**Background**

We supply equipment to rehabilitation clinics. Their patients relearn to walk after a stroke or a spinal cord injury, and many cannot move their own legs. We need a powered walking exoskeleton, worn on the trunk and both legs. The wearer balances on crutches. A therapist walks behind, steadies the wearer and sets the training. It is used indoors on level floors.

**Goals**

- Fit wearers of about 1.60 to 1.90 m and up to 100 kg: hip to knee 400 to 460 mm, knee to underside of shoe 490 to 560 mm, hip breadth 320 to 380 mm. Leg lengths and hip width are set without tools.
- Raise the wearer from a chair: 87 Nm at each hip and 111 Nm at each knee.
- Carry 1,000 N on one foot, from heel to ball, even if the wearer's own leg gives way.
- Hip travel from 20° back to 105° forward; knee travel from straight to 90°.
- In swing, bend the knee by 60° and straighten it within 1.5 s.
- Hold a limp foot level in swing, with 2.5 Nm.
- Walk for 30 minutes on one charge.

**Constraints**

- 50 units a year, at a build cost of about €30,000 each.
- Mass at most 35 kg.
- Width at most 680 mm at the widest setting, so that hands clear an 800 mm doorway.
- 48 V on-board supply.
- One action by the therapist stops and holds every driven joint, even if one contact fails. Each joint can then be freed by hand, without power or tools.
- The therapist needs two firm holds, and the settings in view.
- It will be assessed to IEC 60601-1 and IEC 80601-2-78.

**Design reasoning**

**What the leg has to carry**

Two load cases rule everything. Rising from a chair asks 87 Nm of each hip and 111 Nm of each knee. Standing on one foot puts 1,000 N under the shoe, and if the wearer's leg gives way the frame must carry it. The frame runs outside the leg, so that force always acts to one side. I measure depth from the thigh's outer face toward the wearer. The shoe's middle is then at 133 mm and the joint bearing at 34 mm, which gives 1,000 N × 99 mm = 99 Nm of side moment at hip and knee. This moment shapes more of the metal than the drive torque does.

**Which joints to drive**

I drive hips and knees. Driven ankles would push off better, but each drive has 1.3 kg of bought reducer, motor and brake in it, and this would hang up to 940 mm below the hip. Two more drives would also weigh on the cost aim. The ankle only has to hold a limp foot, so two springs do it. With the foot level they push 119 N and 50 N against each other on a 44 mm lever: 69 N × 44 mm = 3.0 Nm. Nothing electric then lies below the knee.

The legs swing only fore and aft. The wearer shifts weight sideways with the crutches.

**A joint 60 mm thick**

One drive design serves all four joints. The hip could use a smaller one, but a second set of housings, boards and spares costs more than it saves at 50 units a year.

The reducer is a flat strain-wave unit, 110 mm across and 22 mm deep, with its own crossed-roller bearing. The motor could sit on the same axis. Motor, bearings and driver board are 36 mm deep, though, against 13 mm for a belt stage. Each leg would grow by 23 mm and use up 46 of the 63 mm that the width limit leaves, while the room along the thigh stayed empty. I put the motor 112 mm along the thigh and join it with a toothed belt, 36 to 36 teeth. The fork stays at 60 mm.

The numbers for each joint:

- Ratio 121. At 70% efficiency, 0.5 Nm from the motor gives 42 Nm continuously. The driver limits the peak to 117 Nm, the reducer's repeated-peak rating.
- 4,800 rpm / 121 is 238°/s. Bending 60° in 0.75 s with a smooth profile peaks at about 126°/s.
- At the peak the belt pulls 1.38 Nm / 17.2 mm = 80 N.
- The reducer's bearing is rated for 129 Nm of tilting against 99 Nm.

A spring-applied brake of 1.32 Nm sits inside the reducer on its input shaft. It holds 1.32 × 121 = 160 Nm, and because it lies past the belt, it can still hold the wearer when a belt breaks. The driver must first see the motor's and the joint's encoders disagree and drop the brake; how far the joint sinks until then has to be worked out and tested. A latching button on each joint pushes the brake's release pin, so no power or tool is needed. For service, a 4 mm key through the outer cap winds the joint.

The drive housing is milled from 7075 aluminium, with the bearing seats and the reducer's pilot cut in one set-up. Two spars, 5 mm thick and 32.5 mm deep, take the side moment. At their depth it is 110 Nm, which gives about 63 MPa, not counting their wire holes or local peaks. The knee link is 54 × 9.5 mm where it leaves the fork: 84 Nm / 812 mm³, about 104 MPa, and at most 33 MPa more when the load is on the ball of the foot. Plates, links and pelvic arms are 7075 too. Steel of the same sections would weigh nearly three times as much, and the mass limit rules it out.

**Setting the size by hand**

The thigh slides over 100 mm. My first thought is one flat bar with a scale on the outer face. Alone it would bend under 134 Nm, and a 42 × 6 mm section has 252 mm³: over 530 MPa, beyond the yield of 7075. So a second bar runs on the inner face, 63 mm away. The two work as a couple, one pulled with 1.1 kN and the other pushed with 2.1 kN, and the bending mostly disappears. Two cam levers free both bars.

The shank is a 50 × 30 mm aluminium tube with a slider on its inner face, a stop pin in a slot and one clamping lever. The lever holds by friction, and a slip would shorten the leg under the wearer. So a sprung 4 mm pin in the slider's collar also drops into a row of holes in the tube, 10 mm apart. It is pulled by a knob on the outer face, which stands 5 mm further out while the pin isn't home. 1,000 N shears the pin with 80 MPa and presses on the hole's edge with 100 MPa. The side moment puts about 40 MPa on the holed tube, and a load on the ball of the foot at most 35 MPa more; 6061 yields at 240 MPa.

For hip width, each pelvic arm rides on two 20 mm steel guides, 56 mm apart, and a crank turns a Tr12×3 screw between them. Standing on one foot loads them heavily: 1,000 N acts 183 mm ahead of them, and 183 Nm puts 3.3 kN on each guide, at full width over 60 mm of free length. Taken as a plain cantilever, that is about 470 MPa at the press seat, so the guides are quenched and tempered 42CrMo4. They are hollow and carry the wires. If one breaks the wearer falls, and the steel's 1,000 MPa tensile strength is only 2.1 times that stress, where IEC 60601-1 asks at least 2.5. With the load ahead of the hip it gets worse, as the joint adds up to the 160 Nm that its brake holds: 343 Nm, or 6.1 kN on each guide. Before release the guides must grow to 25 mm, with a 24 mm seat: 368 Nm / 1,150 mm³, about 320 MPa, at the price of larger bushes and hub carriers, slimmer end clips and 1 kg.

**The ankle in stance**

With 1,000 N on the ball of the foot, 152 mm ahead of the axle, the springs count for nothing. A spur on the stirrup, reaching 32 mm back, lands on a solid block in the ankle housing with about 5 kN. Two dowels pass the moment to the slider. The ankle's steel-backed PTFE bush takes a side moment of 59 Nm, which is 44 MPa. With the foot flat the direct load makes it 47 MPa. On the ball the spur's push comes on top, 5.8 kN of direct load in all, and it is 58 MPa.

**Covers, soft goods and bought parts**

At 50 sets a year I avoid moulds. Curved covers are sintered in PA12 and painted, flat ones are cut from ABS sheet, and corset, straps and pads are cut and sewn. Reducers, motors, brakes, bearings, belts, cam levers, buckles, battery and tablet are bought.

**Wires and the stop**

Battery and main board sit in the backpack. Each leg's cable runs down through the lower hollow guide to a plug under the hub cover, over the hip, and across the thigh slide in a braided loop with 210 mm between its clips. A leg comes off, or its hip lead is renewed, with the backpack shut.

The stop button on the backpack's left side has two contacts. One drops the drive relay, the other the drivers' enable line, and either lets all four brakes fall in. Two upright handles and a tablet on top of the backpack serve the therapist.

**Order of building**

I start with the pelvic block, rails and top bar, then the width housings and pelvic arms. Each drive is built on the bench, bolted to its link and closed between its plates. Thigh halves, shanks, ankles and shoes follow, then back plate, battery, cover and tablet, and last the corset and cuffs. The battery comes out after the cover and two more screws.

**Check against the brief**

- Fit: met. Hip to knee 380 to 480 mm, knee to insole 481 to 581 mm in steps of 10 mm, 300 to 400 mm between the hip pads. These are all set by hand; the thigh cuff's own width needs a hex key.
- Chair rise: met at the hip, 117 Nm against 87; not shown at the knee, against 111. The knee has only 5% in reserve, and below 66% efficiency the motor falls short. The reducer's ratings and the assumed efficiency must be confirmed before release; if they don't hold, the knee needs a stronger motor or reducer.
- 1,000 N on one foot: not met until the width guides are thicker and the thigh's length locks as the shank's does; then to be tested. Between its end stops the thigh is held by friction, and a slip would shorten the leg under the wearer, so before release each thigh needs a locking pin too, pulled by hand from outside. It must go through both bars, as the wearer's thigh leaves no room for a knob on the inner one. The thigh's length then goes in steps, and the pin's way past the drive and the holed bars have to be worked out. The model still has the 20 mm guides and no locking pin in the thigh. I also estimate that the loaded knee link leans 1.2 mm into a 1.5 mm gap. This is to be measured under load, and if the link touches, the relief in the inner plate must be deepened.
- Travel: met, hip −30° to 120°, knee 0° to 100°.
- Swing speed: met, 238°/s against 126.
- Limp foot: met, 3.0 Nm.
- 30 minutes: 7 Ah at 5 A a leg gives 42 minutes; to be tested.
- Mass: estimated at 27 kg, or 28 kg with the thicker guides; to be weighed.
- Width: met. The thigh levers stand 28.5 mm proud, which makes 617 mm at the widest.
- Supply: met, 46.8 V nominal for the 48 V system.
- Stop and release: met by layout; each contact is to be tested alone.
- Therapist's holds and view: the view is met, with an 8-inch tablet that faces back. Two 22 mm handles are locked into the hub carriers, but their firmness isn't shown: the buyer must name the pull they have to bear, and tube and socket are then to be worked out.
- Standards: to be assessed.
- Volume and cost: not costed; parts and work must be priced against the €30,000 before release. One drive and one driver board for four joints, sprung ankles, and covers without moulds serve the aim.

design.py (build123d, millimetres) builds the pieces and their assembly, and ends with product, the parts list, where each made piece names the folder of its shop programs. Its other words: bodies: what moves as one, the first standing still; joins: how the copies of a body hold; order: each copy with the way it comes from, and how far; show: about six seconds of the product at work; yearly: how many are made in a year; spec: the ratings, loads, sizes and flows of such a product; tools: tool points with their payload; balances: it walks, flies, swims or balances; harnesses: wires and cables with their ends, holds and runs, cut to length. Part 1 of 5:

FILE: design.py
"""Powered walking exoskeleton: driven hips and knees, sprung ankles; width, thigh and shank are set by hand.

Leg pieces are drawn for the left side: X forward, Y up along the link, Z the depth from the thigh's outer face toward the wearer.
Trunk pieces are drawn about the axis of the pelvic hubs: X forward, Y left, Z up along the back.
"""
import math
from contextlib import contextmanager
from dataclasses import dataclass
from functools import cache

from build123d import *


# ---------------------------------------------------------------- skeleton and pose
THIGH, SHANK, ANKLE_HEIGHT, HALF_WIDTH = 380, 440, 138, 230
HIP_RANGE, KNEE_RANGE, ANKLE_RANGE, TILT_RANGE = (-30, 120), (0, 100), (-15, 25), (-10, 30)
WIDTH_TRAVEL, THIGH_TRAVEL, SHANK_TRAVEL = 50, 100, (-80, 20)
LEAN = 16
POSE = {"left": {"hip": -5, "knee": 2, "ankle": 21}, "right": {"hip": 21, "knee": 0, "ankle": 4}}

# ---------------------------------------------------------------- thigh plates, slide and covers
JOINT_R, FORK = 75, 60
OUTER_T, INNER_T, WEB, RIM_Z = 6, 5.5, 3, 13
INNER_Z = FORK - INNER_T
LINK_RELIEF = 0.5  # of the inner plate's free half, toward which the loaded link leans
HALF_THIGH = THIGH / 2
PANEL_R, PANEL_DEPTH = 60, 1.2
ZERO_HOLES, BUTTON_HOLES = [(-12, 25), (-12, 60)], [(-13, -41.5), (4, -41.5)]
CAP_D, CAP_H, CAP_SPIGOT, CAP_HOLE, CAP_ROOM = 24, 6, 16, 7, 12
BUTTON_Y, BUTTON_SIZE = -27, 22
BAR_X, BAR_W, BAR_T, BAR_SUNK, BAR_TOP, BAR_END = 44, 42, 6, 1.5, 16, -278
GUIDE_FACE = FORK - BAR_SUNK + BAR_T
BAR_SCREWS = [(x, y) for x in (-12, 12) for y in (-230, -266)]
STOP_PINS, BAR_SLOT = [(BAR_X, -100), (BAR_X, -176)], 9.2
BRIDGE_Y, BRIDGE_T, BRIDGE_SPAN = -133, 6, 26
REAR_STUD, FRONT_STUD = (BAR_X - BRIDGE_SPAN, BRIDGE_Y), (BAR_X + BRIDGE_SPAN, BRIDGE_Y)
CLAMP_HEEL, CLAMP_TOP, CLAMP_T, CLAMP_PLAY = (BAR_X, -154), 72, 7, 0.05
HIP_PAD_R, HIP_PAD_T = 45, 20
COVER_TOP, COVER_BACK, COVER_FRONT, COVER_WALL = -45, -58, 22.5, 2
COVER_ROWS = [(COVER_TOP - 0.5, 9), (-75, 10), (-104, 17), (-133, 21), (-162, 21), (0.4 - HALF_THIGH, 21)]  # y, corner radius
COVER_SCREWS, SHORT_COVER_SCREW = [(14, -51), (-19, -157)], (14, -114)
CUFF_STUD, SPACER_D = (14, -160), 8
STRIP_X, STRIP_ENDS, STRIP_GAP, SHUTTER_T, END_WALL_X = {"hip": 72, "knee": 72.4}, (-21, 0.4 - HALF_THIGH), SPACER_D / 2 + 0.1, 1.5, 53
STRIPS = {"hip": {"Hip strip": ((STRIP_ENDS[0], BRIDGE_Y + STRIP_GAP), (-45, -105)), "Shutter strip": ((BRIDGE_Y - STRIP_GAP, STRIP_ENDS[1]), (-156, -178))},
          "knee": {"Front strip": (STRIP_ENDS, (-45, -170))}}  # ends and tabs

# ---------------------------------------------------------------- drive, four alike
MOTOR_Y, PULLEY_TEETH, BELT_PITCH, REDUCTION = -112, 36, 3, 120
PULLEY_Z, PULLEY_W, BELT_W, BELT_T = 4, 12.5, 9, 1.3
ROLLER, ROLLER_D, ROLLER_TRAVEL = (21.6, -60), 22, (-3, 5.5)
FLOOR_Z, REDUCER_Z, LINK_Z, CHAMBER_Z, LINK_TOP = 17, 22, 44, 48.5, 53.5
RING_R, RING_WALL = 73, 2.5
REDUCER_D, FLANGE_PCD, OUTPUT_D, OUTPUT_PCD, GENERATOR_PCD, GENERATOR_Z = 110, 102, 84, 76, 30, 37.5  # flat strain-wave unit, size 25
STATOR_D, ROTOR_BORE, STATOR_Z, WELL_R, WELL_TOP = 85, 52, 26, 45, 39.5
MOTOR_BEARING_Z, INPUT_BEARING_Z, LINK_BEARING_Z, WAVE_H = (18, 39.5), 19, 41.5, 1.5
CAP_TOP, MAGNET_Z = 42, 46.5
BRAKE_Z, BRAKE_D, BRAKE_H, BRAKE_PCD, BRAKE_PILOT, BRAKE_BORE, BRAKE_FLATS = 19.5, 56, 14.5, 50, 25, 14, 12.4
DISC_Z, SEAL, SEAL_Z = (8.5, 11.3), (15, 21, 3), 31  # the brake's disc; its lip seal: shaft, bore, width
RELEASE_PIN, RELEASE_D, RELEASE_Z = (0, -BRAKE_PCD / 2), 3, 15  # the brake's hand release, and where its button meets it
BRAKE_LEADS, FLOOR_HOLE, LEAD_HOLE = (-9, -20), (-4, -62), 7.5
DRIVER_SIZE, DRIVER_HOLES, DRIVER_Z, BOARD_T = 74, 66, 51, 1.6
POSTS, POST_D = [(-42, -68), (42, -68), (-30, -178), (30, -178)], 11
PINNED_POST, POST_PIN_D, POST_PIN_H, POST_PIN_SEAT, POST_PIN_SLOT = POSTS[1], 8, 3, 3.3, 1.2  # at the knee, where no bar covers a screw
HEAD_R, HEAD_ANGLE = 63.5, 205
SPAR_T, SPAR_HOLE, KEEL_ENDS = 5, (-53, 26), (-86, -28)
LINK_R, LINK_RIM, LAND_R, PAD_R, PAD_FROM = 72, 4, 57, (29, 47), 6
STOP_R, STOP_D, STOP_H, BUFFER_D, BUFFER_H = 58, 10, 5.5, 18, 5
CLIP_R, CLIP_BORE_Z = 52, 2.9

# ---------------------------------------------------------------- pelvis
HUB, HUB_R, DISC_D, GRIP_ANGLE = (-183, 55), 57, 78, 32
ARM_ANGLE, ARM_W, ARM_SEAM = 150, 64, 114
ARM_SCREWS = [(88, -23), (88, 23)]  # along and across the arm
CARRIER_SCREWS = [(82, -25), (82, 25), (107, -24), (107, 24), (160, -8), (160, 26)]
WIRE_SLOT, WIRE_SLOT_W = [(84, 0), (100, 0)], 12.4
HUB_SCREW = (122, -8)
HUB_ROWS = [(58, 0), (36, 0.5), (14, 4), (3, 8), (-2, 12)]  # depth, how far the outline draws in
GUIDE_D, GUIDE_BORE, GUIDE_SEAT, GUIDE_OFFSET, CARRIER_Z = 20, 15, 19, 28, 24
LEAD, NUT_D, NUT_L, BUSH_D, BUSH_L = 3, 18, 24, 23, 20  # Tr12x3
SPIGOT_D, SPIGOT_L, CRANK_FLATS, CRANK_END = 32, 14, 7, 22
BEAM_W, BEAM_SCREWS = 36, [(x, y) for x in (-11.5, 11.5) for y in (-11, 11)]
HANDLE_FOOT, HANDLE_Z, HANDLE_TILT, HANDLE_D, HANDLE_L, HANDLE_SPIGOT, SOCKET_L = (-212, 108), 23, 9, 22, 100, 18, 24
HEAD_SPIGOT, LOCK_DROP, LOCK_STUD_L = 16, 12, 57

# ---------------------------------------------------------------- backpack
BACK_HALF, RAIL_T, BLOCK_X, BLOCK_Z, BLOCK_WALL = 80, 8, (-27, 21), (-109, 50), 8
RAIL_BACK, RAIL_TOP, PLATE_T, PLATE_TOP, TOP_BAR_T = -7, 345, 3, 358, 8
BLOCK_HALF = BACK_HALF - RAIL_T
BEAM_L = HALF_WIDTH - LINK_TOP - BACK_HALF
PLATE_SCREWS = [(y * (BACK_HALF - RAIL_T / 2), z) for y in (-1, 1) for z in (-98, -55, 70, 150, 215, 325)]
RAIL_SCREWS = [(-17, -98), (7, RAIL_TOP - TOP_BAR_T / 2)]
PACK_ROWS = [(-35, 40), (40, 46), (115, 48), (190, 47), (265, 44), (340, 39)]  # z, depth of the crown
PACK_POSTS = [(y, z) for y in (-62, 62) for z in (212, 322)]
LAMP_X, LAMP_Z, LAMP_PITCH, LAMP_HOLES, LAMP_BOARD_Y = -18, 268, 13, 76, -71.5
BUTTON_AT, SOCKET_AT, GUARD_AT = (7, 190), (-6, -82), (11, 297)
BATTERY_X, BATTERY_W, BATTERY_Z, HUMP_X, HUMP_W, HUMP_TOP = -19, 138, (55, 188), 14, 76, 203
BATTERY_SCREWS, TRAY_T, TRAY_FEET, FOOT_HOLE = [(-22, 198), (22, 198)], 2, (-15, 15), 6
MAIN_SIZE, MAIN_HOLES, MAIN_Z, MAIN_STANDOFF = (104, 116), (94, 106), 270, 7
WIRE_HOLE, WIRE_HOLES = 10.5, [(-18, y) for y in (-50, -30, 0, 30, 50)]
SEAT_LOCKS, SEAT_TRAVEL = [(-42, -95), (42, -95)], 35
TILT_AXIS, TILT_ANGLE, TABLET = (-20, 365), 54, (114, 188, 8)
STRAP_Y, STRAP_Z = 52, 240
STRAP_FOOT, SLEEVE_D = (-183, 7.3), 8  # where the shoulder's webbing is sewn on, from the strap's upper end; the sleeves round the harness's screws

# ---------------------------------------------------------------- shank, ankle and shoe
NECK_W, NECK_END, NECK_TOP, KNEE_COVER_END, TUBE_TOP, TUBE_END = 54, -145, FORK - COVER_WALL, -110, -150, -448
NECK_SCREWS = [(x, y) for x in (-19, 19) for y in (-118, -137)]
KNEE_COVER_SCREWS = [(x, y) for x in (-18, 18) for y in (-86, -104)]
TUBE, TUBE_WALL, TUBE_Z, TUBE_SCREWS = (50, 30), 2.5, 20, [(-12, -176), (12, -176)]
SLIDER_Z, SLIDER_T, SLIDER_TOP = TUBE_Z + TUBE[1], 8.5, -262
SLIDE_PIN_Y, SLOT_W = -320, 7
COLLAR_Y, COLLAR_H, COLLAR_BACK, COLLAR_PITCH = -352, 40, -48, 22
TONGUE_L, CLAMP_Z, CLAMP_PAD_T, CLAMP_SEAT = 16, 32, 7, 2
PLUNGER_AT, PLUNGER_HOLE, PLUNGER_STEP, PLUNGER_L = (-17, -11), 4.2, 10, 7.5  # locks the shank's length; place on the collar
BRACKET_H, BRACKET_T, CROSS_BAR_T = 24, {"thigh": 13, "shin": 14}, 12
DEPTH_HOLES = {"thigh": [CUFF_STUD[0] + 14 * k for k in range(3)], "shin": [12 * k for k in range(-1, 3)]}
CUFF_Z, CUFF_BACK, CUFF_RIVET = {"thigh": 141, "shin": 136}, {"thigh": -70, "shin": -86}, 35
CUFF_TRAVEL, WING_GAP, WING_FLAT, CUFF_NUT, CUFF_KEY = {"thigh": 50, "shin": 40}, 0.5, 24, (22, 80, 4), (14, 8, 5)
BARREL_TILT, TAIL, BARREL_Z, BARREL_BORE, BARREL_ENDS, BARREL_DEPTH, SPOOL_H = 20, 44, 76, 16.5, {-1: -32, 1: 43}, 22, 14
ANKLE_Z, ANKLE_TOP, ANKLE_R, THRUST_T, ANKLE_PLAY, GREASE_AT = 63.5, 89, 27, 0.5, 0.4, (-29, 7)
ANKLE_PIN, AXLE_THREAD, AXLE_BORE = GUIDE_D, 16, 11  # the ankle turns in the same bush as the width guides
STIRRUP_Z, STIRRUP_R, TAIL_T = ANKLE_Z + THRUST_T + ANKLE_PLAY / 2, 17, 8
SPUR_L, SPUR_FACE, SPUR_T = 32, 10, 15  # the spur at the root of the stirrup's tail, on which the ankle stops in stance
NECK_RELIEF = 1  # degrees that are then left between the stirrup's neck and the housing's thin front lip
BLADE_Z, CRANK_Y = (56, 68), (-31, -46)  # under the ankle, the stirrup steps out to make room for the shoe
FLANGE_ENDS, FLANGE_W, FLANGE_H, STIRRUP_SCREWS = (-44, 70), 24, 10, [(x, 4) for x in (-28, -4, 20, 44)] + [(x, 19.5) for x in (-37, -3, 30, 63)]  # the stirrup's foot
ANKLE_SCREWS, CHEEK_SCREW = [(-14, 27), (14, 27)], (-26, -26)
ANKLE_DOWELS, DOWEL_D, DOWEL_L = [(-11, 41), (19, 15)], 6, 24
HEEL, BALL, TOE, SHOE_HALF, SOLE_T, FOOT_PLATE_T, TOE_R, TOE_ANGLE = -72, 152, 50, 65, 5, 8, 60, 18
TAB_RUN_OUT, FOOT_WINDOW_X, FOOT_WINDOW_L, FOOT_WINDOWS = 130, (-32, 48), 30, range(-40, 130, 38)
FOOTBED, CUP_RIDGES = SOLE_T + FOOT_PLATE_T, (16, 36, 62)
CUP_FLANGE, INSOLE_T, CUP_SCREWS = 15, 4, [(k * x, y) for k in (-1, 1) for x, y in ((30, -54), (SHOE_HALF - 9, 86), (SHOE_HALF - 9, 138))]

PITCH = {2.5: 0.45, 3: 0.5, 4: 0.7, 5: 0.8, 6: 1, 8: 1.25, 10: 1.5}  # ISO 261, coarse
CLEAR = {2.5: 2.9, 3: 3.4, 4: 4.5, 5: 5.5, 6: 6.6, 8: 9}  # ISO 273, medium
BEARINGS = {"688": (8, 16, 5, 10.6), "686": (6, 13, 5, 8.2), "6801": (12, 21, 5, 14.9)}  # bore, outside, width, inner ring
LEAD_IN, BOND = 0.4, 0.04  # BOND: play for retaining compound
JOURNAL, SLIP, BUSH_PRESS = 0.003, 0.01, 0.04  # on the radius: over for a bearing (k5), under for a slip fit (f7); a bush's oversize
PILOT = 0.02  # play of a bored pilot (H7 on h6)
WIDE_WASHER = (18, 6.4, 1.6)  # ISO 7093 M6
CUT, KEEP = Mode.SUBTRACT, Mode.INTERSECT
X, Y, Z = Vector(1, 0, 0), Vector(0, 1, 0), Vector(0, 0, 1)
BELOW = (Align.CENTER, Align.CENTER, Align.MAX)


# ================================================================ sketch and feature helpers
def sin(a):
    return math.sin(math.radians(a))


def cos(a):
    return math.cos(math.radians(a))


def turned(p, a, about=(0, 0)):
    """The point p, turned by a and shifted to about."""
    return about[0] + p[0] * cos(a) - p[1] * sin(a), about[1] + p[0] * sin(a) + p[1] * cos(a)


def bolt_circle(d, count, first=0, about=(0, 0)):
    return [turned((d / 2, 0), first + 360 * k / count, about) for k in range(count)]


def four(w, h, about=(0, 0)):
    return [(about[0] + i * w / 2, about[1] + k * h / 2) for i in (-1, 1) for k in (-1, 1)]


def on_arm(points):
    return [turned(p, ARM_ANGLE) for p in points]


def level(z):
    return Plane.XY.offset(z)


def seat(at, out, x=None):
    """Where a screw bears or a hole begins: Z points out of the work."""
    return Location(Plane(at, x_dir=x or (Y if abs(Vector(out).X) > 0.9 else X), z_dir=out))


def seats(points, z, out):
    return [seat((x, y, z), out) for x, y in points]


def span(x0, x1, y0, y1, r=0, mode=Mode.ADD):
    with Locations(((x0 + x1) / 2, (y0 + y1) / 2)):
        if r:
            RectangleRounded(abs(x1 - x0), abs(y1 - y0), r, mode=mode)
        else:
            Rectangle(abs(x1 - x0), abs(y1 - y0), mode=mode)


def discs(points, d, mode=Mode.ADD):
    with Locations(*points):
        Circle(d / 2, mode=mode)


def annulus(outer, inner, at=(0, 0)):
    discs([at], outer)
    discs([at], inner, CUT)


def slot(a, b, w, mode=Mode.ADD):
    with Locations(((a[0] + b[0]) / 2, (a[1] + b[1]) / 2)):
        SlotCenterToCenter(math.dist(a, b), w, rotation=math.degrees(math.atan2(b[1] - a[1], b[0] - a[0])), mode=mode)


def polygon(points, mode=Mode.ADD):
    area = sum(a[0] * b[1] - a[1] * b[0] for a, b in zip(points, [*points[1:], points[0]]))
    Polygon(*(points if area > 0 else points[::-1]), align=None, mode=mode)


def corners(sketch, inside):
    """The inside or the outside corners of a sketch."""
    found = []
    for face in sketch.faces():
        for vertex in face.vertices():
            p = Vector(vertex)
            ways = [e % t * (1 - 2 * t) for e in face.edges() for t in (0, 1) if (e @ t - p).length < 1e-4]
            if len(ways) == 2 and (between := ways[0] + ways[1]).length > 0.05 and face.is_inside(p + between.normalized() * 0.05) != inside:
                found.append(vertex)
    return found


def block(x0, x1, y0, y1, z0, z1, r=0, mode=Mode.ADD):
    with BuildSketch(level(min(z0, z1))) as plan:
        span(x0, x1, y0, y1, r)
    extrude(plan.sketch, abs(z1 - z0), mode=mode)


def spun(profile, at=Location(), mode=Mode.ADD):
    """Revolves a profile of (radius, z) about Z."""
    with BuildSketch(Plane.XZ) as section:
        polygon(profile)
    revolve(section.sketch.moved(at), Axis.Z.located(at), mode=mode)


def bosses(places, d, length):
    with Locations(*places):
        Cylinder(d / 2, length, align=BELOW)


def drilled(places, d, depth):
    with Locations(*places):
        Cylinder(d / 2, depth, align=BELOW, mode=CUT)


def bored(places, d, depth, mouth=LEAD_IN):
    """A seat with its lead-in."""
    with Locations(*places):
        Cylinder(d / 2, depth, align=BELOW, mode=CUT)
        Cone(d / 2 - 0.2, d / 2 + mouth, mouth + 0.2, align=BELOW, mode=CUT)


def countersunk(places, size, depth):
    """For ISO 10642."""
    bored(places, CLEAR[size], depth, (2.24 * size - CLEAR[size]) / 2)


def tapped(places, size, depth, blind=True):
    drilled(places, size, depth)
    if blind:
        drilled(places, size - PITCH[size], depth + 3 * PITCH[size])


def other_hand(piece):
    with BuildPart() as part:
        add(piece)
        mirror(about=Plane.YZ, mode=Mode.REPLACE)
    return part.part


def round_piece(profile):
    with BuildPart() as part:
        spun(profile)
    return part.part


def sleeve(outer, inner, z0, z1):
    with BuildPart() as part:
        with BuildSketch(level(z0)):
            annulus(outer, inner)
        extrude(amount=z1 - z0)
    return part.part


# ================================================================ drive
MOTOR = (0, MOTOR_Y)
FLANGE_BOLTS, OUTPUT_BOLTS = bolt_circle(FLANGE_PCD, 8, 22.5), bolt_circle(OUTPUT_PCD, 8, 22.5)
GENERATOR_BOLTS, BRAKE_BOLTS = bolt_circle(GENERATOR_PCD, 4, 45), bolt_circle(BRAKE_PCD, 3, 90)
DRIVER_BOLTS = four(DRIVER_HOLES, DRIVER_HOLES)
HEAD_BOLTS = [(0, -5), (0, 5)]
SPARS = [(post, (post[0], KEEL_ENDS[1])) for post in POSTS[:2]]
SPAR_HOLES = [seat((x + k * SPAR_T / 2, *SPAR_HOLE), X * k) for k, (x, _) in zip((-1, 1), POSTS)]
FLAT = 0.5  # depth of the flats under set screws


def make_drive_housing():
    """Carries reducer and motor; its round wall is the teal band between the plates. Two spars, with keels under the floor,
    run from a saddle beside the reducer into the posts and the motor's well: 32.5 deep, they carry the leg's side moment of 110 Nm."""
    cap_bolts = four(DRIVER_HOLES, DRIVER_HOLES, MOTOR)
    with BuildPart() as part:
        with BuildSketch(level(FLOOR_Z)) as floor:
            polygon([(-49, -40), (49, -40), (49, -125), (36, -185), (-36, -185), (-49, -125)])
            fillet(floor.vertices(), 5)
            Circle(RING_R)
            span(-21, 21, -200, -168, 6, CUT)
            fillet(corners(floor.sketch_local, True), 9)
        extrude(amount=REDUCER_Z - FLOOR_Z)
        with BuildSketch(level(RIM_Z)):
            annulus(2 * RING_R, 2 * (RING_R - RING_WALL))
            span(-RING_R, RING_R, -RING_R, COVER_TOP - 3, mode=CUT)
        extrude(amount=LINK_Z - 1 - RIM_Z)
        with BuildSketch(level(REDUCER_Z)) as pilot:  # for the reducer
            Circle(REDUCER_D / 2 + RING_WALL)
            for ends in SPARS:
                slot(*ends, SPAR_T)
            fillet(corners(pilot.sketch_local, True), 4.2)
            Circle((REDUCER_D + PILOT) / 2, mode=CUT)
        extrude(amount=3)
        with BuildSketch(level(REDUCER_Z)) as well:
            Circle(REDUCER_D / 2 + RING_WALL)
            span(-RING_R, RING_R, 0, RING_R, mode=CUT)
            span(POSTS[0][0], POSTS[1][0], -RING_R, RING_R, mode=CUT)
            discs([MOTOR], 2 * WELL_R)
            for post, end in SPARS:
                slot(post, MOTOR, POST_D + 1)
                slot(post, end, SPAR_T)
            for angle in (225, 315):
                slot(turned((WELL_R + 5, 0), angle, MOTOR), MOTOR, 9)
            Circle((REDUCER_D + PILOT) / 2, mode=CUT)
            fillet(corners(well.sketch_local, True), 4.2)
        extrude(amount=WELL_TOP - REDUCER_Z)
        with BuildSketch(level(FLOOR_Z)) as keels:
            discs(POSTS[:2], POST_D)
            for x, _ in POSTS[:2]:
                slot(*((x, y) for y in KEEL_ENDS), SPAR_T)
            fillet(corners(keels.sketch_local, True), 5.2)
        extrude(amount=OUTER_T + 1 - FLOOR_Z)
        bosses(seats(POSTS, INNER_Z, Z), POST_D, INNER_Z - OUTER_T)
        bored(seats([MOTOR], WELL_TOP, Z), STATOR_D + BOND, WELL_TOP - STATOR_Z)
        with BuildSketch(level(BRAKE_Z)):
            annulus(STATOR_D - 3, 22, MOTOR)
            annulus(82, BRAKE_PILOT - BOND)
            SlotArc(Edge.make_circle(64, start_angle=-24, end_angle=HEAD_ANGLE - 17), 10.6)
        extrude(amount=10, mode=CUT)
        drilled(seats([MOTOR], STATOR_Z, Z), 24, STATOR_Z - MOTOR_BEARING_Z[0] - 5)
        bosses(seats([(0, 0)], INPUT_BEARING_Z + 5, Z), BRAKE_PILOT - BOND, 3)
        bored(seats([MOTOR], MOTOR_BEARING_Z[0] + 5, Z), 16 + BOND, 5)  # bearing 688
        bored(seats([(0, 0)], INPUT_BEARING_Z + 5, Z), 21 + BOND, 5)  # bearing 6801
        drilled(seats([MOTOR], FLOOR_Z, -Z), 13.5, 5)
        drilled(seats([(0, 0)], FLOOR_Z, -Z), 18, 5)
        with BuildSketch(level(REDUCER_Z)):  # groove for O-ring 88 x 1.5
            annulus(91.8, 87.2)
        extrude(amount=-1.2, mode=CUT)
        block(-6, 6, MOTOR_Y - 50, MOTOR_Y - 38, 33, WELL_TOP, mode=CUT)  # way for the phase leads
        block(38, 50, MOTOR_Y - 6, MOTOR_Y + 6, 33, WELL_TOP, mode=CUT)  # and for the thermistor's
        with BuildSketch(level(FLOOR_Z)):  # the roller shifts here to tension the belt
            slot(*((ROLLER[0] + dx, ROLLER[1]) for dx in ROLLER_TRAVEL), 5.2)
        extrude(amount=REDUCER_Z - FLOOR_Z, mode=CUT)
        drilled(seats([FLOOR_HOLE, BRAKE_LEADS], FLOOR_Z, -Z), LEAD_HOLE, 5)  # ways for the leads of button and brake
        drilled(SPAR_HOLES, LEAD_HOLE, SPAR_T)
        drilled(seats([RELEASE_PIN], FLOOR_Z, -Z), CLEAR[RELEASE_D], 5)
        drilled(seats([CUFF_STUD, (-CUFF_STUD[0], CUFF_STUD[1])], FLOOR_Z, -Z), SPACER_D + 0.2, 5)
        countersunk(seats(BRAKE_BOLTS, FLOOR_Z, -Z), 3, 5)
        countersunk(seats(FLANGE_BOLTS, FLOOR_Z, -Z), 4, 5)
        countersunk(seats([turned((HEAD_R, y), HEAD_ANGLE) for _, y in HEAD_BOLTS], FLOOR_Z, -Z), 3, 5)
        tapped(seats(POSTS, OUTER_T, -Z) + seats(POSTS, INNER_Z, Z), 5, 14)
        tapped(seats(cap_bolts, WELL_TOP, Z), 3, 7)
    return part.part


def make_motor_cap():
    """Closes the motor; its second bearing floats here under a wave washer."""
    roof = MOTOR_BEARING_Z[1] + 5 + WAVE_H
    *windows, plug = bolt_circle(56, 6, -30)
    with BuildPart() as part:
        with BuildSketch(level(WELL_TOP)) as lid:
            Circle(WELL_R)
            discs(DRIVER_BOLTS, 9)
            fillet(corners(lid.sketch_local, True), 4.5)
            discs(windows, 22, CUT)
        extrude(amount=CAP_TOP - WELL_TOP)
        with BuildSketch(level(WELL_TOP)):
            annulus(STATOR_D - 0.06, STATOR_D - 4)
        extrude(amount=-1.2)
        bosses([Pos(0, 0, roof + 1.2)], 22, roof + 1.2 - WELL_TOP)
        bored(seats([(0, 0)], WELL_TOP, -Z), 16 + PILOT, roof - WELL_TOP)  # bearing 688
        drilled([Pos(0, 0, roof + 2)], 11, 3)
        with BuildSketch(level(roof)):  # room for the motor's plug
            slot(plug, (0, -55), 18)
        extrude(amount=-9, mode=CUT)
        drilled(seats(DRIVER_BOLTS, CAP_TOP, Z), CLEAR[3], 4)
    return part.part


MOTOR_SHAFT = [(3.6, PULLEY_Z), (4 - SLIP, PULLEY_Z + 0.4), (4 - SLIP, 17), (4 + JOURNAL, 17.5), (4 + JOURNAL, 23), (4.8, 23), (5.02, 23.8), (5.02, 35), (6, 35),
               (6, 37), (5, 37), (5, MOTOR_BEARING_Z[1]), (4 + JOURNAL, MOTOR_BEARING_Z[1]), (4 + JOURNAL, 47.5), (3.7, 47.8)]
ROTOR_HUB, HUB_BORE, HUB_HOLES = [(27, 24), (27, 25), (25.98, 25), (25.98, 34.6), (25.58, 35)], 10, bolt_circle(33, 6)
INPUT_SHAFT = [(4.6, PULLEY_Z), (5 - SLIP, PULLEY_Z + 0.4), (5 - SLIP, INPUT_BEARING_Z), (5.6, INPUT_BEARING_Z), (6 + JOURNAL, 19.4), (6 + JOURNAL, 24),
               (BRAKE_BORE / 2 - SLIP, 24), (BRAKE_BORE / 2 - SLIP, SEAL_Z), (SEAL[0] / 2, SEAL_Z + 1), (SEAL[0] / 2, GENERATOR_Z - 3), (19.5, GENERATOR_Z - 3), (19.5, GENERATOR_Z),
               (12 - SLIP, GENERATOR_Z), (12 - SLIP, 39.1), (11.6, 39.5), (4, 39.5), (4, 41), (3 - SLIP / 2, 41), (3 - SLIP / 2, 45.9), (2.5, LINK_BEARING_Z + 5)]
WINDING_DEPTH = 12  # thread for the screw by which the joint is wound by hand
CENTRE_CAP = [(CAP_D / 2 - 3, -CAP_H), (CAP_D / 2, 2 - CAP_H), (CAP_D / 2, 0), ((CAP_SPIGOT - BOND) / 2, 0), ((CAP_SPIGOT - BOND) / 2, WEB - 0.3), (CAP_SPIGOT / 2 - 0.3, WEB)]


def make_motor_shaft():
    with BuildPart() as part:
        spun([(0, PULLEY_Z), *MOTOR_SHAFT, (0, MOTOR_SHAFT[-1][1])])
        block(-4, 4, 4 - FLAT, 5, PULLEY_Z, PULLEY_Z + 10, mode=CUT)
        drilled([Pos(0, 0, 50)], 5.1, 50 - MAGNET_Z)
    return part.part


def make_rotor_hub():
    with BuildPart() as part:
        spun([(0, ROTOR_HUB[0][1]), *ROTOR_HUB, (0, ROTOR_HUB[-1][1])])
        bored([Pos(0, 0, ROTOR_HUB[-1][1])], HUB_BORE, 12, 0.3)
        drilled(seats(HUB_HOLES, ROTOR_HUB[-1][1], Z), 13, 12)
    return part.part


def make_input_shaft():
    with BuildPart() as part:
        spun([(0, PULLEY_Z), *INPUT_SHAFT, (0, INPUT_SHAFT[-1][1])])
        block(-4, 4, 5 - FLAT, 6, PULLEY_Z, PULLEY_Z + 10, mode=CUT)
        for k in (-1, 1):  # flats for the brake's disc; they end below the round land on which the seal runs
            block(k * BRAKE_FLATS / 2, k * 8, -5, 5, INPUT_BEARING_Z + 5, SEAL_Z, mode=CUT)
        countersunk(seats(GENERATOR_BOLTS, GENERATOR_Z - 3, -Z), 3, 3)
        tapped(seats([(0, 0)], PULLEY_Z, -Z), 5, WINDING_DEPTH)
    return part.part


def make_centre_cap():
    """Through the outer one, a 4 mm key winds the joint in service."""
    return round_piece([(CAP_HOLE / 2, -CAP_H), *CENTRE_CAP, (CAP_ROOM / 2, WEB), (CAP_ROOM / 2, -2), (CAP_HOLE / 2, -2)])


PULLEY_R = PULLEY_TEETH * BELT_PITCH / (2 * math.pi) - 0.38  # HTD 3M


def pulley(bore, flanged):
    with BuildPart() as part:
        with BuildSketch():
            Circle(PULLEY_R)
            discs(bolt_circle(2 * PULLEY_R - 0.5, PULLEY_TEETH, 90), 1.9, CUT)
        extrude(amount=PULLEY_W)
        if flanged:
            bosses([Pos(0, 0, 1), Pos(0, 0, PULLEY_W)], 2 * PULLEY_R + 3.4, 1)
        else:
            bosses([Pos(0, 0, INPUT_BEARING_Z - PULLEY_Z)], 14, PULLEY_W)
        Hole(bore / 2)
        drilled([seat((0, PULLEY_R, PULLEY_W / 2), Y)], 4, PULLEY_R)
    return part.part


def make_motor_pulley():
    return pulley(8, flanged=True)


def make_input_pulley():
    return pulley(10, flanged=False)


def belt_line(out):
    """What the belt encloses, out from its toothed side; the roller bears on its back."""
    wheels = [((0, 0), PULLEY_R + out, 90), (MOTOR, PULLEY_R + out, 270), (ROLLER, out - BELT_T - ROLLER_D / 2, 0)]
    spans = []
    for (a, ra, _), (b, rb, _) in zip(wheels, wheels[1:] + wheels[:1]):
        normal = math.degrees(math.atan2(b[1] - a[1], b[0] - a[0]) - math.acos((ra - rb) / math.dist(a, b)))
        spans.append((turned((ra, 0), normal, a), turned((rb, 0), normal, b)))
    with BuildSketch() as inside:
        with BuildLine():
            for k, (centre, r, crown) in enumerate(wheels):
                ThreePointArc(spans[k - 1][1], turned((r, 0), crown, centre), spans[k][0])
                Line(*spans[k])
        make_face()
    return inside.sketch


def make_belt():  # its teeth are left off
    with BuildPart() as part:
        extrude(belt_line(BELT_T), BELT_W, dir=Z)
        extrude(belt_line(0), BELT_W, dir=Z, mode=CUT)
    return part.part


def make_tension_roller():
    return round_piece([(0, -10.5), (ROLLER_D / 2, -10.5), (ROLLER_D / 2, -1), (5, -1), (5, 0), (2.5, 0), (2.5, 11), (0, 11)])


def make_reducer_flexspline():
    """With the outer ring of the crossed-roller bearing."""
    r = REDUCER_D / 2
    with BuildPart() as part:
        spun([(30.4, 22), (r - 0.4, 22), (r, 22.4), (r, 42), (43, 42), (43, 37), (46, 34), (43, 31), (43, 24.5), (31.2, 24.5), (31.2, 43.5), (30.4, 43.5)])
        drilled(seats(FLANGE_BOLTS, REDUCER_Z, -Z), 4, 10)
    return part.part


def make_reducer_circular_spline():
    """With the inner ring and the rollers of the crossed-roller bearing."""
    r = OUTPUT_D / 2
    with BuildPart() as part:
        spun([(31.4, 25), (42.8, 25), (42.8, 31.1), (45.7, 34), (42.8, 36.9), (42.8, 42), (r, 42), (r, LINK_Z - 0.3), (r - 0.3, LINK_Z), (31.4, LINK_Z)])
        drilled(seats(OUTPUT_BOLTS, LINK_Z, Z), 5, 10)
    return part.part


def make_wave_generator():
    with BuildPart() as part:
        with BuildSketch(level(GENERATOR_Z)):
            annulus(60.6, 24)
            discs(GENERATOR_BOLTS, 3, CUT)
        extrude(amount=6)
    return part.part


def make_motor_stator():
    r = STATOR_D / 2
    return round_piece([(31.5, 21), (40, 21), (40, STATOR_Z), (r, STATOR_Z), (r, 33), (40, 33), (40, 38), (31.5, 38), (30.5, 33), (30.5, STATOR_Z)])


def make_motor_rotor():
    return sleeve(60, ROTOR_BORE, 25, 34)


def make_brake_body():
    """The pin in its back is the hand release: pushed in by 1.5 with 30 N, it rocks the armature off the disc."""
    r, low, high = BRAKE_PILOT / 2, DISC_Z[0] - 0.2, DISC_Z[1] + 0.2
    with BuildPart() as part:
        spun([(r, 0), (BRAKE_D / 2, 0), (BRAKE_D / 2, BRAKE_H), (SEAL[1] / 2, BRAKE_H), (SEAL[1] / 2, high), (20, high), (20, low), (r, low)])
        drilled(seats(BRAKE_BOLTS, 0, -Z), 3, 7)
        bosses([Pos(*RELEASE_PIN)], RELEASE_D, BRAKE_Z - RELEASE_Z - 0.2)
    return part.part


def make_brake_disc():
    with BuildPart() as part:
        with BuildSketch(level(DISC_Z[0])):
            annulus(39, BRAKE_BORE + BOND)
            for k in (-1, 1):
                span(k * (BRAKE_FLATS + BOND) / 2, k * 8, -5, 5)
        extrude(amount=DISC_Z[1] - DISC_Z[0])
    return part.part


def make_brake_seal():
    """Keeps the reducer's grease out of the brake; its lip faces the grease, and presses on the input shaft."""
    lip, r, w = SEAL[0] / 2, SEAL[1] / 2, SEAL[2]
    return round_piece([(lip + 0.6, 0), (r - 0.3, 0), (r + 0.05, 0.5), (r + 0.05, w), (r - 1, w), (r - 1, 1), (lip + 1.2, 1), (lip + 0.7, w - 0.3), (lip - 0.1, w - 0.7)])


def make_wave_washer():
    """As fitted; it is bent to 2.3 high."""
    rise, t = WAVE_H, 0.25
    with BuildPart() as part:
        with BuildSketch(Plane.XZ):
            with BuildLine():
                for z in (0, t):
                    ThreePointArc((-7.9, z), (0, rise - t + z), (7.9, z))
                for x in (-7.9, 7.9):
                    Line((x, 0), (x, t))
            make_face()
        extrude(amount=9, both=True)
        with BuildSketch(level(-1)):
            annulus(15.7, 12.5)
        extrude(amount=4, mode=KEEP)
    return part.part


def make_encoder_magnet():
    return round_piece([(0, 0), (2.5, 0), (2.5, 2.5), (0, 2.5)])


def make_encoder_ring():
    return sleeve(130, 2 * LAND_R + 0.1, LINK_Z - 2, LINK_Z)


def make_encoder_head():
    with BuildPart() as part:
        block(-5, 4.5, -9, 9, 0, LINK_Z - REDUCER_Z - 2.5, 1)
        drilled(seats(HEAD_BOLTS, 0, -Z), 3, 7)
    return part.part


def make_reducer_seal():  # squeezed by a fifth
    with BuildPart() as part:
        Torus(44.75, 0.75)
    return part.part


def make_driver_spacer():
    with BuildPart() as part:
        with BuildSketch():
            RegularPolygon(2.75, 6, major_radius=False)
        extrude(amount=DRIVER_Z - CAP_TOP)
        bosses([Pos()], 3, 8)
        drilled([Pos(0, 0, DRIVER_Z - CAP_TOP)], 3, 6)
    return part.part


def bare_board(w, h, holes, d):
    with BuildPart() as part:
        with BuildSketch():
            Rectangle(w, h)
            discs(holes, d, CUT)
        extrude(amount=BOARD_T)
    return part.part


LAMP_SIZE, LAMP_BOLTS = (16, 100), [(0, 6 - LAMP_HOLES / 2), (0, 6 + LAMP_HOLES / 2)]
DRIVER_SOCKETS = {"J1": (19, -32), "J2": (-32, -16), "J3": (32, -16), "J4": (0, -29.65), "J5": (33.5, 11), "J6": (33.5, 23), "J7": (-33.5, 4), "J8": (-31.7, 16)}
BUS_SOCKETS = {"J1": 180, "J2": 90, "J3": 270}
MAIN_SOCKETS = {"J1": (17, -27.3), "J2": (43, -27), "J3": (-41, -25), "J4": (-28, -50), "J5": (28, -50), "J6": (-41, -11), "J7": (-8, -50), "J8": (8, -50), "J9": (44, -8)}
BUS, ENCODER_NETS, LAMP_NETS = ["+48V", "GND", "CANH", "CANL", "ENABLE"], ["+3V3", "GND", "SCK", "MISO", "MOSI", "CS"], ["+3V3", "GND", "DATA", "CLOCK", "LATCH"]
LAMPS = [6 + k * LAMP_PITCH for k in range(-2, 3)]


def make_driver_board():
    with BuildPart() as part:
        add(bare_board(DRIVER_SIZE, DRIVER_SIZE, DRIVER_BOLTS, 3.2))
        with Locations(*(turned((k * 3.85, 0.35), turn, DRIVER_SOCKETS[ref]) for ref, turn in BUS_SOCKETS.items() for k in (-1, 1))):
            Hole(1.5)  # pegs of the Micro-Fit sockets
    return part.part


def make_main_board():
    return bare_board(*MAIN_SIZE, four(*MAIN_HOLES), 3.2)


def make_indicator_board():
    return bare_board(*LAMP_SIZE, LAMP_BOLTS, 2.4)


def make_cable_clip():
    """Self-adhesive; the bundle runs along Y."""
    with BuildPart() as part:
        with BuildSketch(Plane.XZ):
            span(-5, 5, 0, 1)
            span(-3, 3, 0, 5.5, 0.9)
            discs([(0, CLIP_BORE_Z)], 3.7, CUT)
        extrude(amount=4, both=True)
    return part.part


def make_release_button():
    """Frees the joint without power or tool: it latches in, and its plunger holds the brake's release pin; a second push lets the brake fall.
    Its raised ring guards it, and its contact keeps the driver from starting while it is in."""
    with BuildPart() as part:
        block(-BUTTON_SIZE / 2, BUTTON_SIZE / 2, -BUTTON_SIZE / 2, BUTTON_SIZE / 2, -3, 0, 2)
        spun([(0, -4), (4.5, -4), (4.5, -3), (5.5, -3), (5.5, -4.5), (7, -4.5), (7.5, -3), (7.5, 0), (4, 0), (4, 12),
              (2, 12), (2, RELEASE_Z - 1.5), (3.5, RELEASE_Z - 1.5), (3.5, RELEASE_Z), (0, RELEASE_Z)])
    return part.part


def make_stop_buffer():
    return sleeve(BUFFER_D, STOP_D + 0.1, 0, BUFFER_H)


# ================================================================ thigh
def stop_places(joint):
    """The lug of the output link meets a buffer at each end of the hip's range, and at the end of the knee's flexion."""
    clear = math.degrees(math.asin(((ARM_W if joint == "hip" else NECK_W) + BUFFER_D) / 2 / STOP_R))
    angles = (ARM_ANGLE - HIP_RANGE[1] - clear, ARM_ANGLE - HIP_RANGE[0] + clear) if joint == "hip" else (90 + KNEE_RANGE[1] + clear,)
    return [turned((STOP_R, 0), a) for a in angles]


KNEE_BAR_SCREWS = [(BAR_X + x, -THIGH - y) for x, y in BAR_SCREWS]
CLAMP, CLAMP_L = seat((*CLAMP_HEEL, 0), Z, Vector(FRONT_STUD) - Vector(CLAMP_HEEL)), math.dist(CLAMP_HEEL, FRONT_STUD)


def channel_end(joint):
    return BAR_TOP + 1 if joint == "hip" else 0.1 - THIGH - BAR_END


def post_seats(joint, z, out, front=1):
    """The front screws lie under the bar."""
    return [seat((front * x, y, z - out.Z * BAR_SUNK * (x > 0)), out) for x, y in POSTS if x < 0 or y < channel_end(joint)]


def cover_screws(joint, out):
    """Inside the knee, the cuff's bracket takes the place of one screw."""
    return COVER_SCREWS if joint == "hip" else COVER_SCREWS[:1] if out.Z > 0 else [*COVER_SCREWS, SHORT_COVER_SCREW]


@cache
def plate_outline():
    with BuildSketch() as outline:
        Circle(JOINT_R)
        span(-JOINT_R, JOINT_R, -JOINT_R, COVER_TOP, mode=CUT)
        polygon([(JOINT_R, 9), (JOINT_R, -HALF_THIGH), (-36.5, -HALF_THIGH), (-36.5, -95), (-48, -74), (-48, 0), (JOINT_R - 9, 27)])
        fillet(corners(outline.sketch_local, True), 3.2)
    return outline.sketch


@cache
def plate_panels(joint):
    with BuildSketch() as panels:
        span(-JOINT_R, -29, -28, JOINT_R)
        span(-2, JOINT_R, 20 if joint == "hip" else 16, JOINT_R)
        Circle(PANEL_R, mode=KEEP)
        Circle(26, mode=CUT)
        if joint == "knee":
            span(28, 64, -92, -8)
        fillet(corners(panels.sketch_local, False), 3.2)
    return panels.sketch


def plate_face(joint, z, out):
    """What the outer and the inner plate share: panels, the bar's channel, and the holes."""
    extrude(level(z) * plate_panels(joint), PANEL_DEPTH, dir=-out, mode=CUT)
    block(BAR_X - BAR_W / 2 - 0.1, BAR_X + BAR_W / 2 + 0.1, -HALF_THIGH - 10, channel_end(joint), z, z - out.Z * BAR_SUNK, 4.2, CUT)
    bored(seats([(0, 0)], z, out), CAP_SPIGOT, OUTER_T, 0.3)
    drilled(seats(ZERO_HOLES, z, out), 3.4, OUTER_T)
    countersunk(post_seats(joint, z, out), 5, OUTER_T)
    tapped(seats(cover_screws(joint, out), z, out), 3, OUTER_T, blind=False)
    if joint == "knee":
        tapped(seats(KNEE_BAR_SCREWS, z, out), 4, OUTER_T, blind=False)
        drilled(seats([CUFF_STUD], z, out), CLEAR[5], OUTER_T)
        bored(seats([PINNED_POST], INNER_Z if out.Z > 0 else OUTER_T, -out), POST_PIN_D, POST_PIN_SEAT, 0.3)


def strip_slots(joint, z, depth):
    with BuildSketch(level(z)) as slots:
        for y in (y for _, tabs in STRIPS[joint].values() for y in tabs):
            slot((STRIP_X[joint], y - 6), (STRIP_X[joint], y + 6), 2.3)
    extrude(slots.sketch, depth, mode=CUT)


@cache
def outer_plate(joint):
    with BuildPart() as part:
        extrude(plate_outline(), OUTER_T)
        with BuildSketch(level(OUTER_T)):
            annulus(2 * JOINT_R, 2 * (RING_R - RING_WALL))
            span(-JOINT_R, JOINT_R, -JOINT_R, COVER_TOP, mode=CUT)
            span(0, JOINT_R, -JOINT_R, -20, mode=CUT)
        extrude(amount=RIM_Z - OUTER_T)
        with BuildSketch(level(WEB)) as room:  # for belt and pulleys
            Circle(68)
            span(-JOINT_R, JOINT_R, -JOINT_R, -40, mode=CUT)
            span(20, JOINT_R, -JOINT_R, 19, mode=CUT)
            span(-31, 20, -122, 0)
            span(-31, 11, -148, 0)
            fillet(corners(room.sketch_local, False), 5.2)
            discs([MOTOR], 41)
        extrude(amount=OUTER_T - WEB, mode=CUT)
        block(27, 61, -58, 12, WEB + 0.5, OUTER_T, 5.2, CUT)
        block(-27, 10, -118, -62, 0, WEB, 8.2, CUT)  # window to feel the belt's tension
        strip_slots(joint, OUTER_T, -2.2)
        plate_face(joint, 0, -Z)
        drilled(seats([(0, BUTTON_Y)], 0, -Z), 8.2, WEB)
        drilled(seats(BUTTON_HOLES if joint == "hip" else BUTTON_HOLES[:1], 0, -Z), 3.4, WEB)
        with BuildSketch():  # groove along the front edge
            slot((JOINT_R - 5, 9), (JOINT_R - 5, BRIDGE_Y + 12), 2.3)
        extrude(amount=PANEL_DEPTH, mode=CUT)
        if joint == "hip":
            tapped(seats([REAR_STUD], 0, -Z), 5, OUTER_T, blind=False)
            drilled(seats([FRONT_STUD], 0, -Z), CLEAR[5], OUTER_T)
        else:
            with BuildSketch():  # lets a finger under the front lever
                slot((JOINT_R - 5, -180), (JOINT_R - 5, -165), 6.4)
            extrude(amount=2.2, mode=CUT)
    return part.part


@cache
def inner_plate(joint):
    with BuildPart() as part:
        extrude(level(INNER_Z) * plate_outline(), INNER_T)
        bosses(seats(stop_places(joint), INNER_Z, Z), STOP_D, STOP_H)
        with BuildSketch(level(INNER_Z)) as room:  # for the leg's wires
            Circle(68)
            span(-JOINT_R, JOINT_R, -JOINT_R, -24, mode=CUT)
            discs([stop_places(joint)[0] if joint == "hip" else (NECK_W / 2 + 6, 48)], 36, CUT)
            Circle(49)
            span(-8, 8, -95, 0)
            fillet(corners(room.sketch_local, False), 3.2)
        extrude(amount=INNER_T - WEB, mode=CUT)
        block(-JOINT_R, JOINT_R, 0, JOINT_R, INNER_Z, INNER_Z + LINK_RELIEF, mode=CUT)
        block(-32, 32, -145, -119, INNER_Z, INNER_Z + 2, 3.2, CUT)  # keeps 2.3 from the pins of the driver's sockets
        block(-27, 14, -142, -84, INNER_Z, FORK, 8.2, CUT)  # window over the driver
        strip_slots(joint, INNER_Z, 2.2)
        plate_face(joint, FORK, Z)
        if joint == "hip":
            block(-12, 14, -182, -120, INNER_Z, FORK, 8.2, CUT)
            bosses(seats(STOP_PINS, INNER_Z, Z), 11, 3)
            with BuildSketch(Plane(CLAMP).offset(INNER_Z)):  # rib under the guide clamp
                slot((0, 0), (CLAMP_L - 13, 0), 16)
            extrude(amount=-2)
            bosses(seats([CLAMP_HEEL], INNER_Z, Z), 11, STOP_H)
            tapped(seats([*STOP_PINS, CLAMP_HEEL], FORK, Z), 5, INNER_T + STOP_H, blind=False)
            drilled(seats([FRONT_STUD], FORK, Z), CLEAR[5], INNER_T)
        else:
            drilled(seats(BUTTON_HOLES, FORK, Z), 3.4, WEB)
            block(NECK_W / 2 + PILOT, NECK_W / 2 + 12, 42, 53, INNER_Z - STOP_H, INNER_Z + LINK_RELIEF, 2)  # the straight knee rests on solid metal
            block(-50, BAR_X, CUFF_STUD[1] - BRACKET_H / 2 - 0.1, CUFF_STUD[1] + BRACKET_H / 2 + 0.1, FORK - BAR_SUNK, FORK, mode=CUT)
    return part.part


def make_outer_hip_plate_left():
    return outer_plate("hip")


def make_outer_hip_plate_right():
    return other_hand(outer_plate("hip"))


def make_inner_hip_plate_left():
    return inner_plate("hip")


def make_inner_hip_plate_right():
    return other_hand(inner_plate("hip"))


def make_outer_knee_plate_left():
    return other_hand(outer_plate("knee"))


def make_outer_knee_plate_right():
    return outer_plate("knee")


def make_inner_knee_plate_left():
    return other_hand(inner_plate("knee"))


def make_inner_knee_plate_right():
    return inner_plate("knee")


TICK_W, TICK_DEPTH = 1, 0.2
TICKS = [((k * (BAR_W / 2 - 2), y), (k * (BAR_W / 2 - (14 if y % 10 == 0 else 9)), y)) for k in (-1, 1) for y in range(-115, 1, 5)]


def slide_bar():
    block(-BAR_W / 2, BAR_W / 2, BAR_END, BAR_TOP, 0, BAR_T, 4.5)
    countersunk(seats(BAR_SCREWS, BAR_T, Z), 4, BAR_T)


def make_scale_bar():
    with BuildPart() as part:
        slide_bar()
        block(-12, 12, 10 - HALF_THIGH, BAR_TOP - 8, 0, 2, 8.2, CUT)  # it bears on its edges
        with BuildSketch(level(BAR_T)):
            for a, b in TICKS:
                slot(a, b, TICK_W)
        extrude(amount=-TICK_DEPTH, mode=CUT)
    return part.part


def make_guide_bar():
    """On the thigh's inner face. The front lever clamps it with the scale bar, so that the two carry side moments as a couple"""
    with BuildPart() as part:
        slide_bar()
        with BuildSketch():
            slot((0, STOP_PINS[1][1]), (0, STOP_PINS[0][1] + THIGH_TRAVEL - 0.2), BAR_SLOT)
        extrude(amount=BAR_T, mode=CUT)
    return part.part

def make_guide_clamp():
    """Its heel stands on the inner hip plate, through the guide bar's slot, and leaves the bar free to slide. The front lever's stud
    draws its toe down, and the pad between them presses on the bar with twice that force"""
    with BuildPart() as part:
        with BuildSketch(level(CLAMP_TOP)) as outline:
            polygon([(x, k * y) for k in (-1, 1) for x, y in [(-8, 7), (CLAMP_L / 2, 15), (CLAMP_L + 6, 6)][::k]])
            fillet(outline.vertices(), 6)
        extrude(amount=-CLAMP_T)
        bosses([Pos(0, 0, CLAMP_TOP)], BAR_SLOT - 0.4, CLAMP_TOP - GUIDE_FACE + BAR_T)
        bosses([Pos(CLAMP_L / 2, 0, CLAMP_TOP)], 14, CLAMP_TOP - GUIDE_FACE - CLAMP_PLAY)
        countersunk([Pos(0, 0, CLAMP_TOP)], 5, 15)
        tapped([Pos(CLAMP_L, 0, CLAMP_TOP)], 5, CLAMP_T, blind=False)
    return part.part


def make_stud_spacer():  # keeps a lever from squeezing the fork
    return sleeve(SPACER_D, 6, OUTER_T, INNER_Z)


def make_hip_pad():
    """Firm foam. It brings the wearer's hip in line with the thigh cuff's liner, so that the cuffs stand as far apart as the thighs"""
    with BuildPart() as part:
        with BuildSketch() as outline:
            Circle(HIP_PAD_R)
            span(BAR_X - BAR_W / 2 - 1, HIP_PAD_R, -HIP_PAD_R, HIP_PAD_R, mode=CUT)
            fillet(corners(outline.sketch_local, False), 10)
            Circle(CAP_D / 2 + 1, mode=CUT)
        extrude(amount=HIP_PAD_T)
    return part.part


def make_clamp_bridge():
    with BuildPart() as part:
        block(-36, 36, -13, 13, -1.5, BRIDGE_T, 10)
        block(-BAR_W / 2 - 0.3, BAR_W / 2 + 0.3, -14, 14, -1.5, 0, mode=CUT)
        drilled(seats([(-BRIDGE_SPAN, 0), (BRIDGE_SPAN, 0)], BRIDGE_T, Z), CLEAR[5], 8)
    return part.part


def cover_sections(wall):
    sections = []
    for y, r in COVER_ROWS:
        with BuildSketch(Plane.XZ.offset(-y)) as section:
            span(COVER_BACK + wall, 80, wall - COVER_WALL, FORK + COVER_WALL - wall, r - wall)
        sections.append(section.sketch)
    return sections


@cache
def thigh_cover(joint):
    with BuildPart() as part:
        loft(cover_sections(0))
        loft(cover_sections(COVER_WALL), mode=CUT)
        extrude(cover_sections(1)[-1], 1.5, dir=Y)  # shuts the drive in when the thigh is drawn out
        block(END_WALL_X, 90, -200, 0, -10, 70, mode=CUT)
        for face, inside, beyond in ((0, OUTER_T + 0.3, -10), (FORK, INNER_Z - 0.3, 70)):
            block(-36.8, 80, -200, -180, face, inside, mode=CUT)
            block(COVER_FRONT, 80, -200, 0, face, beyond, mode=CUT)
        drilled([Pos(0, 0, INNER_Z - 1)], 2 * RING_R + 2, INNER_Z - RIM_Z)
        drilled(seats(cover_screws(joint, Z), FORK + 3, Z) + seats(cover_screws(joint, -Z), -3, -Z), CLEAR[3], 6)
        if joint == "hip":
            block(BAR_X - BRIDGE_SPAN - 4, 30, BRIDGE_Y - 4, BRIDGE_Y + 4, -3, 1, 3, CUT)
        else:
            block(CUFF_STUD[0] - 9, 40, CUFF_STUD[1] - 9, CUFF_STUD[1] + 9, -3, 1, 8.5, CUT)
            block(-70, 30, CUFF_STUD[1] - BRACKET_H / 2 - 0.5, CUFF_STUD[1] + BRACKET_H / 2 + 0.5, FORK - 6, 70, mode=CUT)
    return part.part


def make_upper_thigh_cover_left():
    return thigh_cover("hip")


def make_upper_thigh_cover_right():
    return other_hand(thigh_cover("hip"))


def make_lower_thigh_cover_left():
    return other_hand(thigh_cover("knee"))


def make_lower_thigh_cover_right():
    return thigh_cover("knee")


def front_strip(ends, tabs):
    """Closes the thigh's front; its tabs lie in both plates. At the hip, the front lever's spacer stands between two of them."""
    half = (INNER_Z - OUTER_T) / 2
    with BuildPart() as part:
        with BuildSketch():
            span(-half, half, *ends)
            for y in tabs:
                span(-half - 2, half + 2, y - 6, y + 6)
        extrude(amount=1, both=True)
    return part.part


def make_front_strip():
    return front_strip(*STRIPS["knee"]["Front strip"])


def make_hip_strip():
    return front_strip(*STRIPS["hip"]["Hip strip"])


def make_shutter_strip():
    return front_strip(*STRIPS["hip"]["Shutter strip"])


def make_slide_shutter():
    """Bonded behind its strip; it covers the gap, and the wires in it, when the thigh is drawn out"""
    half = (INNER_Z - OUTER_T) / 2 - 0.5
    with BuildPart() as part:
        block(-half, half, -HALF_THIGH - THIGH_TRAVEL - 15, 35 - HALF_THIGH, -SHUTTER_T / 2, SHUTTER_T / 2, 4)
    return part.part


def wing_z(limb, k):
    """Where a wing of the cuff is clamped: k is -1 for the outer and 1 for the inner."""
    return CUFF_Z[limb] + k * (WING_GAP + WING_FLAT / 2)


def bracket_bar(limb, front, z, r):
    """A bar that runs back along the leg and turns in behind the cuff, whose wings slide in its slot."""
    back, reach = CUFF_BACK[limb], (CUFF_KEY[0] - CUFF_KEY[1] - 0.2) / 2
    ends = wing_z(limb, -1) - reach, wing_z(limb, 1) + CUFF_TRAVEL[limb] + reach
    with BuildSketch(Plane.XZ) as plan:
        span(back - CROSS_BAR_T, 400, z, 400, r + CROSS_BAR_T)
        span(back, 500, z + BRACKET_T[limb], 500, r, CUT)
        span(-200, front, 0, ends[1] + 7, mode=KEEP)
        fillet(corners(plan.sketch_local, False), 1)
    extrude(plan.sketch, BRACKET_H / 2, both=True)
    with BuildSketch(Plane.YZ.offset(back)) as way:
        slot(*((0, end) for end in ends), CUFF_KEY[1] + 0.2)
    extrude(way.sketch, -CROSS_BAR_T, mode=CUT)


def make_thigh_bracket():
    with BuildPart() as part:
        bracket_bar("thigh", BAR_X + BAR_W / 2 - 1.5, FORK - BAR_SUNK, 8.5)
        with BuildSketch(Plane.XZ):  # its tongue bears on the guide bar, 21 to 49 ahead of the stud
            span(BAR_X - BAR_W / 2 - 5, 100, 0, GUIDE_FACE, 4.2)
        extrude(amount=BRACKET_H, both=True, mode=CUT)
        tapped(seats([(x, 0) for x in DEPTH_HOLES["thigh"]], FORK - BAR_SUNK, -Z), 5, BRACKET_T["thigh"], blind=False)  # set the cuff's depth
    return part.part


def make_shin_bracket():
    with BuildPart() as part:
        bracket_bar("shin", 46, TUBE_Z - BRACKET_T["shin"], 42)
        drilled(seats([(x, 0) for x in DEPTH_HOLES["shin"]], TUBE_Z, Z), 8.4, BRACKET_T["shin"])  # set the cuff's depth
    return part.part


def make_cuff_nut():
    """Lies under the liner and spreads the clamp over the wing's height; its key runs in the bracket's slot"""
    w, h, t = CUFF_NUT
    with BuildPart() as part:
        block(-w / 2, w / 2, -h / 2, h / 2, 0, t, 6)
        with BuildSketch():
            SlotOverall(*CUFF_KEY[:2])
        extrude(amount=-CUFF_KEY[2])
        tapped([Pos(0, 0, t)], 5, t + CUFF_KEY[2], blind=False)
    return part.part


# ================================================================ output links
def link_bolts(angle, near):
    """The bolts on the side of the arm go through the pad."""
    return seats([turned(p, angle) for p in OUTPUT_BOLTS if (p[0] > 0) == near], LINK_TOP if near else CHAMBER_Z, Z)


def link_disc(angle, width):
    """On one face the pilots for reducer, encoder ring and input bearing. On the other a chamber, into which the arm runs on
    at its full thickness, as stop lug and as a pad over the near bolts."""
    with BuildSketch(level(LINK_Z)) as land:
        annulus(2 * LAND_R, OUTPUT_D + PILOT)
    extrude(land.sketch, -1)
    with BuildSketch(mode=Mode.PRIVATE) as pad:
        Circle(PAD_R[1])
        span(0, LINK_R + 10, -width / 2, width / 2)
        span(-LINK_R, PAD_FROM, -LINK_R, LINK_R, mode=CUT)
        Circle(PAD_R[0], mode=CUT)
    with BuildSketch(level(CHAMBER_Z).rotated((0, 0, angle))) as chamber:
        Circle(LINK_R - LINK_RIM)
        add(pad.sketch, mode=CUT)
        fillet(corners(chamber.sketch_local, False), 5.2)
        fillet(corners(chamber.sketch_local, True), 3)
    extrude(chamber.sketch, 6, mode=CUT)
    with BuildSketch(level(LINK_TOP - 1.5).rotated((0, 0, angle))) as way:  # the wires pass over the rim
        span(-LINK_R - 1, 40, -LINK_R - 1, LINK_R + 1)
        Circle(LINK_R - LINK_RIM - 1, mode=CUT)
    extrude(way.sketch, 2, mode=CUT)
    bosses([Pos(0, 0, LINK_Z)], 19, LINK_Z - LINK_BEARING_Z)
    bored(seats([(0, 0)], LINK_BEARING_Z, -Z), 13 + PILOT, 5, 0.3)  # bearing 686
    drilled([Pos(0, 0, CHAMBER_Z)], 10.5, 3)
    countersunk(link_bolts(angle, True) + link_bolts(angle, False), 5, 11)


GUIDES = [(HUB[0], HUB[1] + k * GUIDE_OFFSET) for k in (-1, 1)]
HANDLE = Pos(*HANDLE_FOOT, HANDLE_Z) * Rot(0, 0, -HANDLE_TILT)
HANDLE_LOCK = turned((0, -LOCK_DROP), -HANDLE_TILT, HANDLE_FOOT)
LID_SCREWS = [(-30, -12), (30, -12)]
ARM_PLANE = Plane.XY.rotated((0, 0, ARM_ANGLE))


def on_handle(x0, x1, y0, y1):
    return [turned(p, -HANDLE_TILT, HANDLE_FOOT) for p in ((x0, y0), (x1, y0), (x1, y1), (x0, y1))]
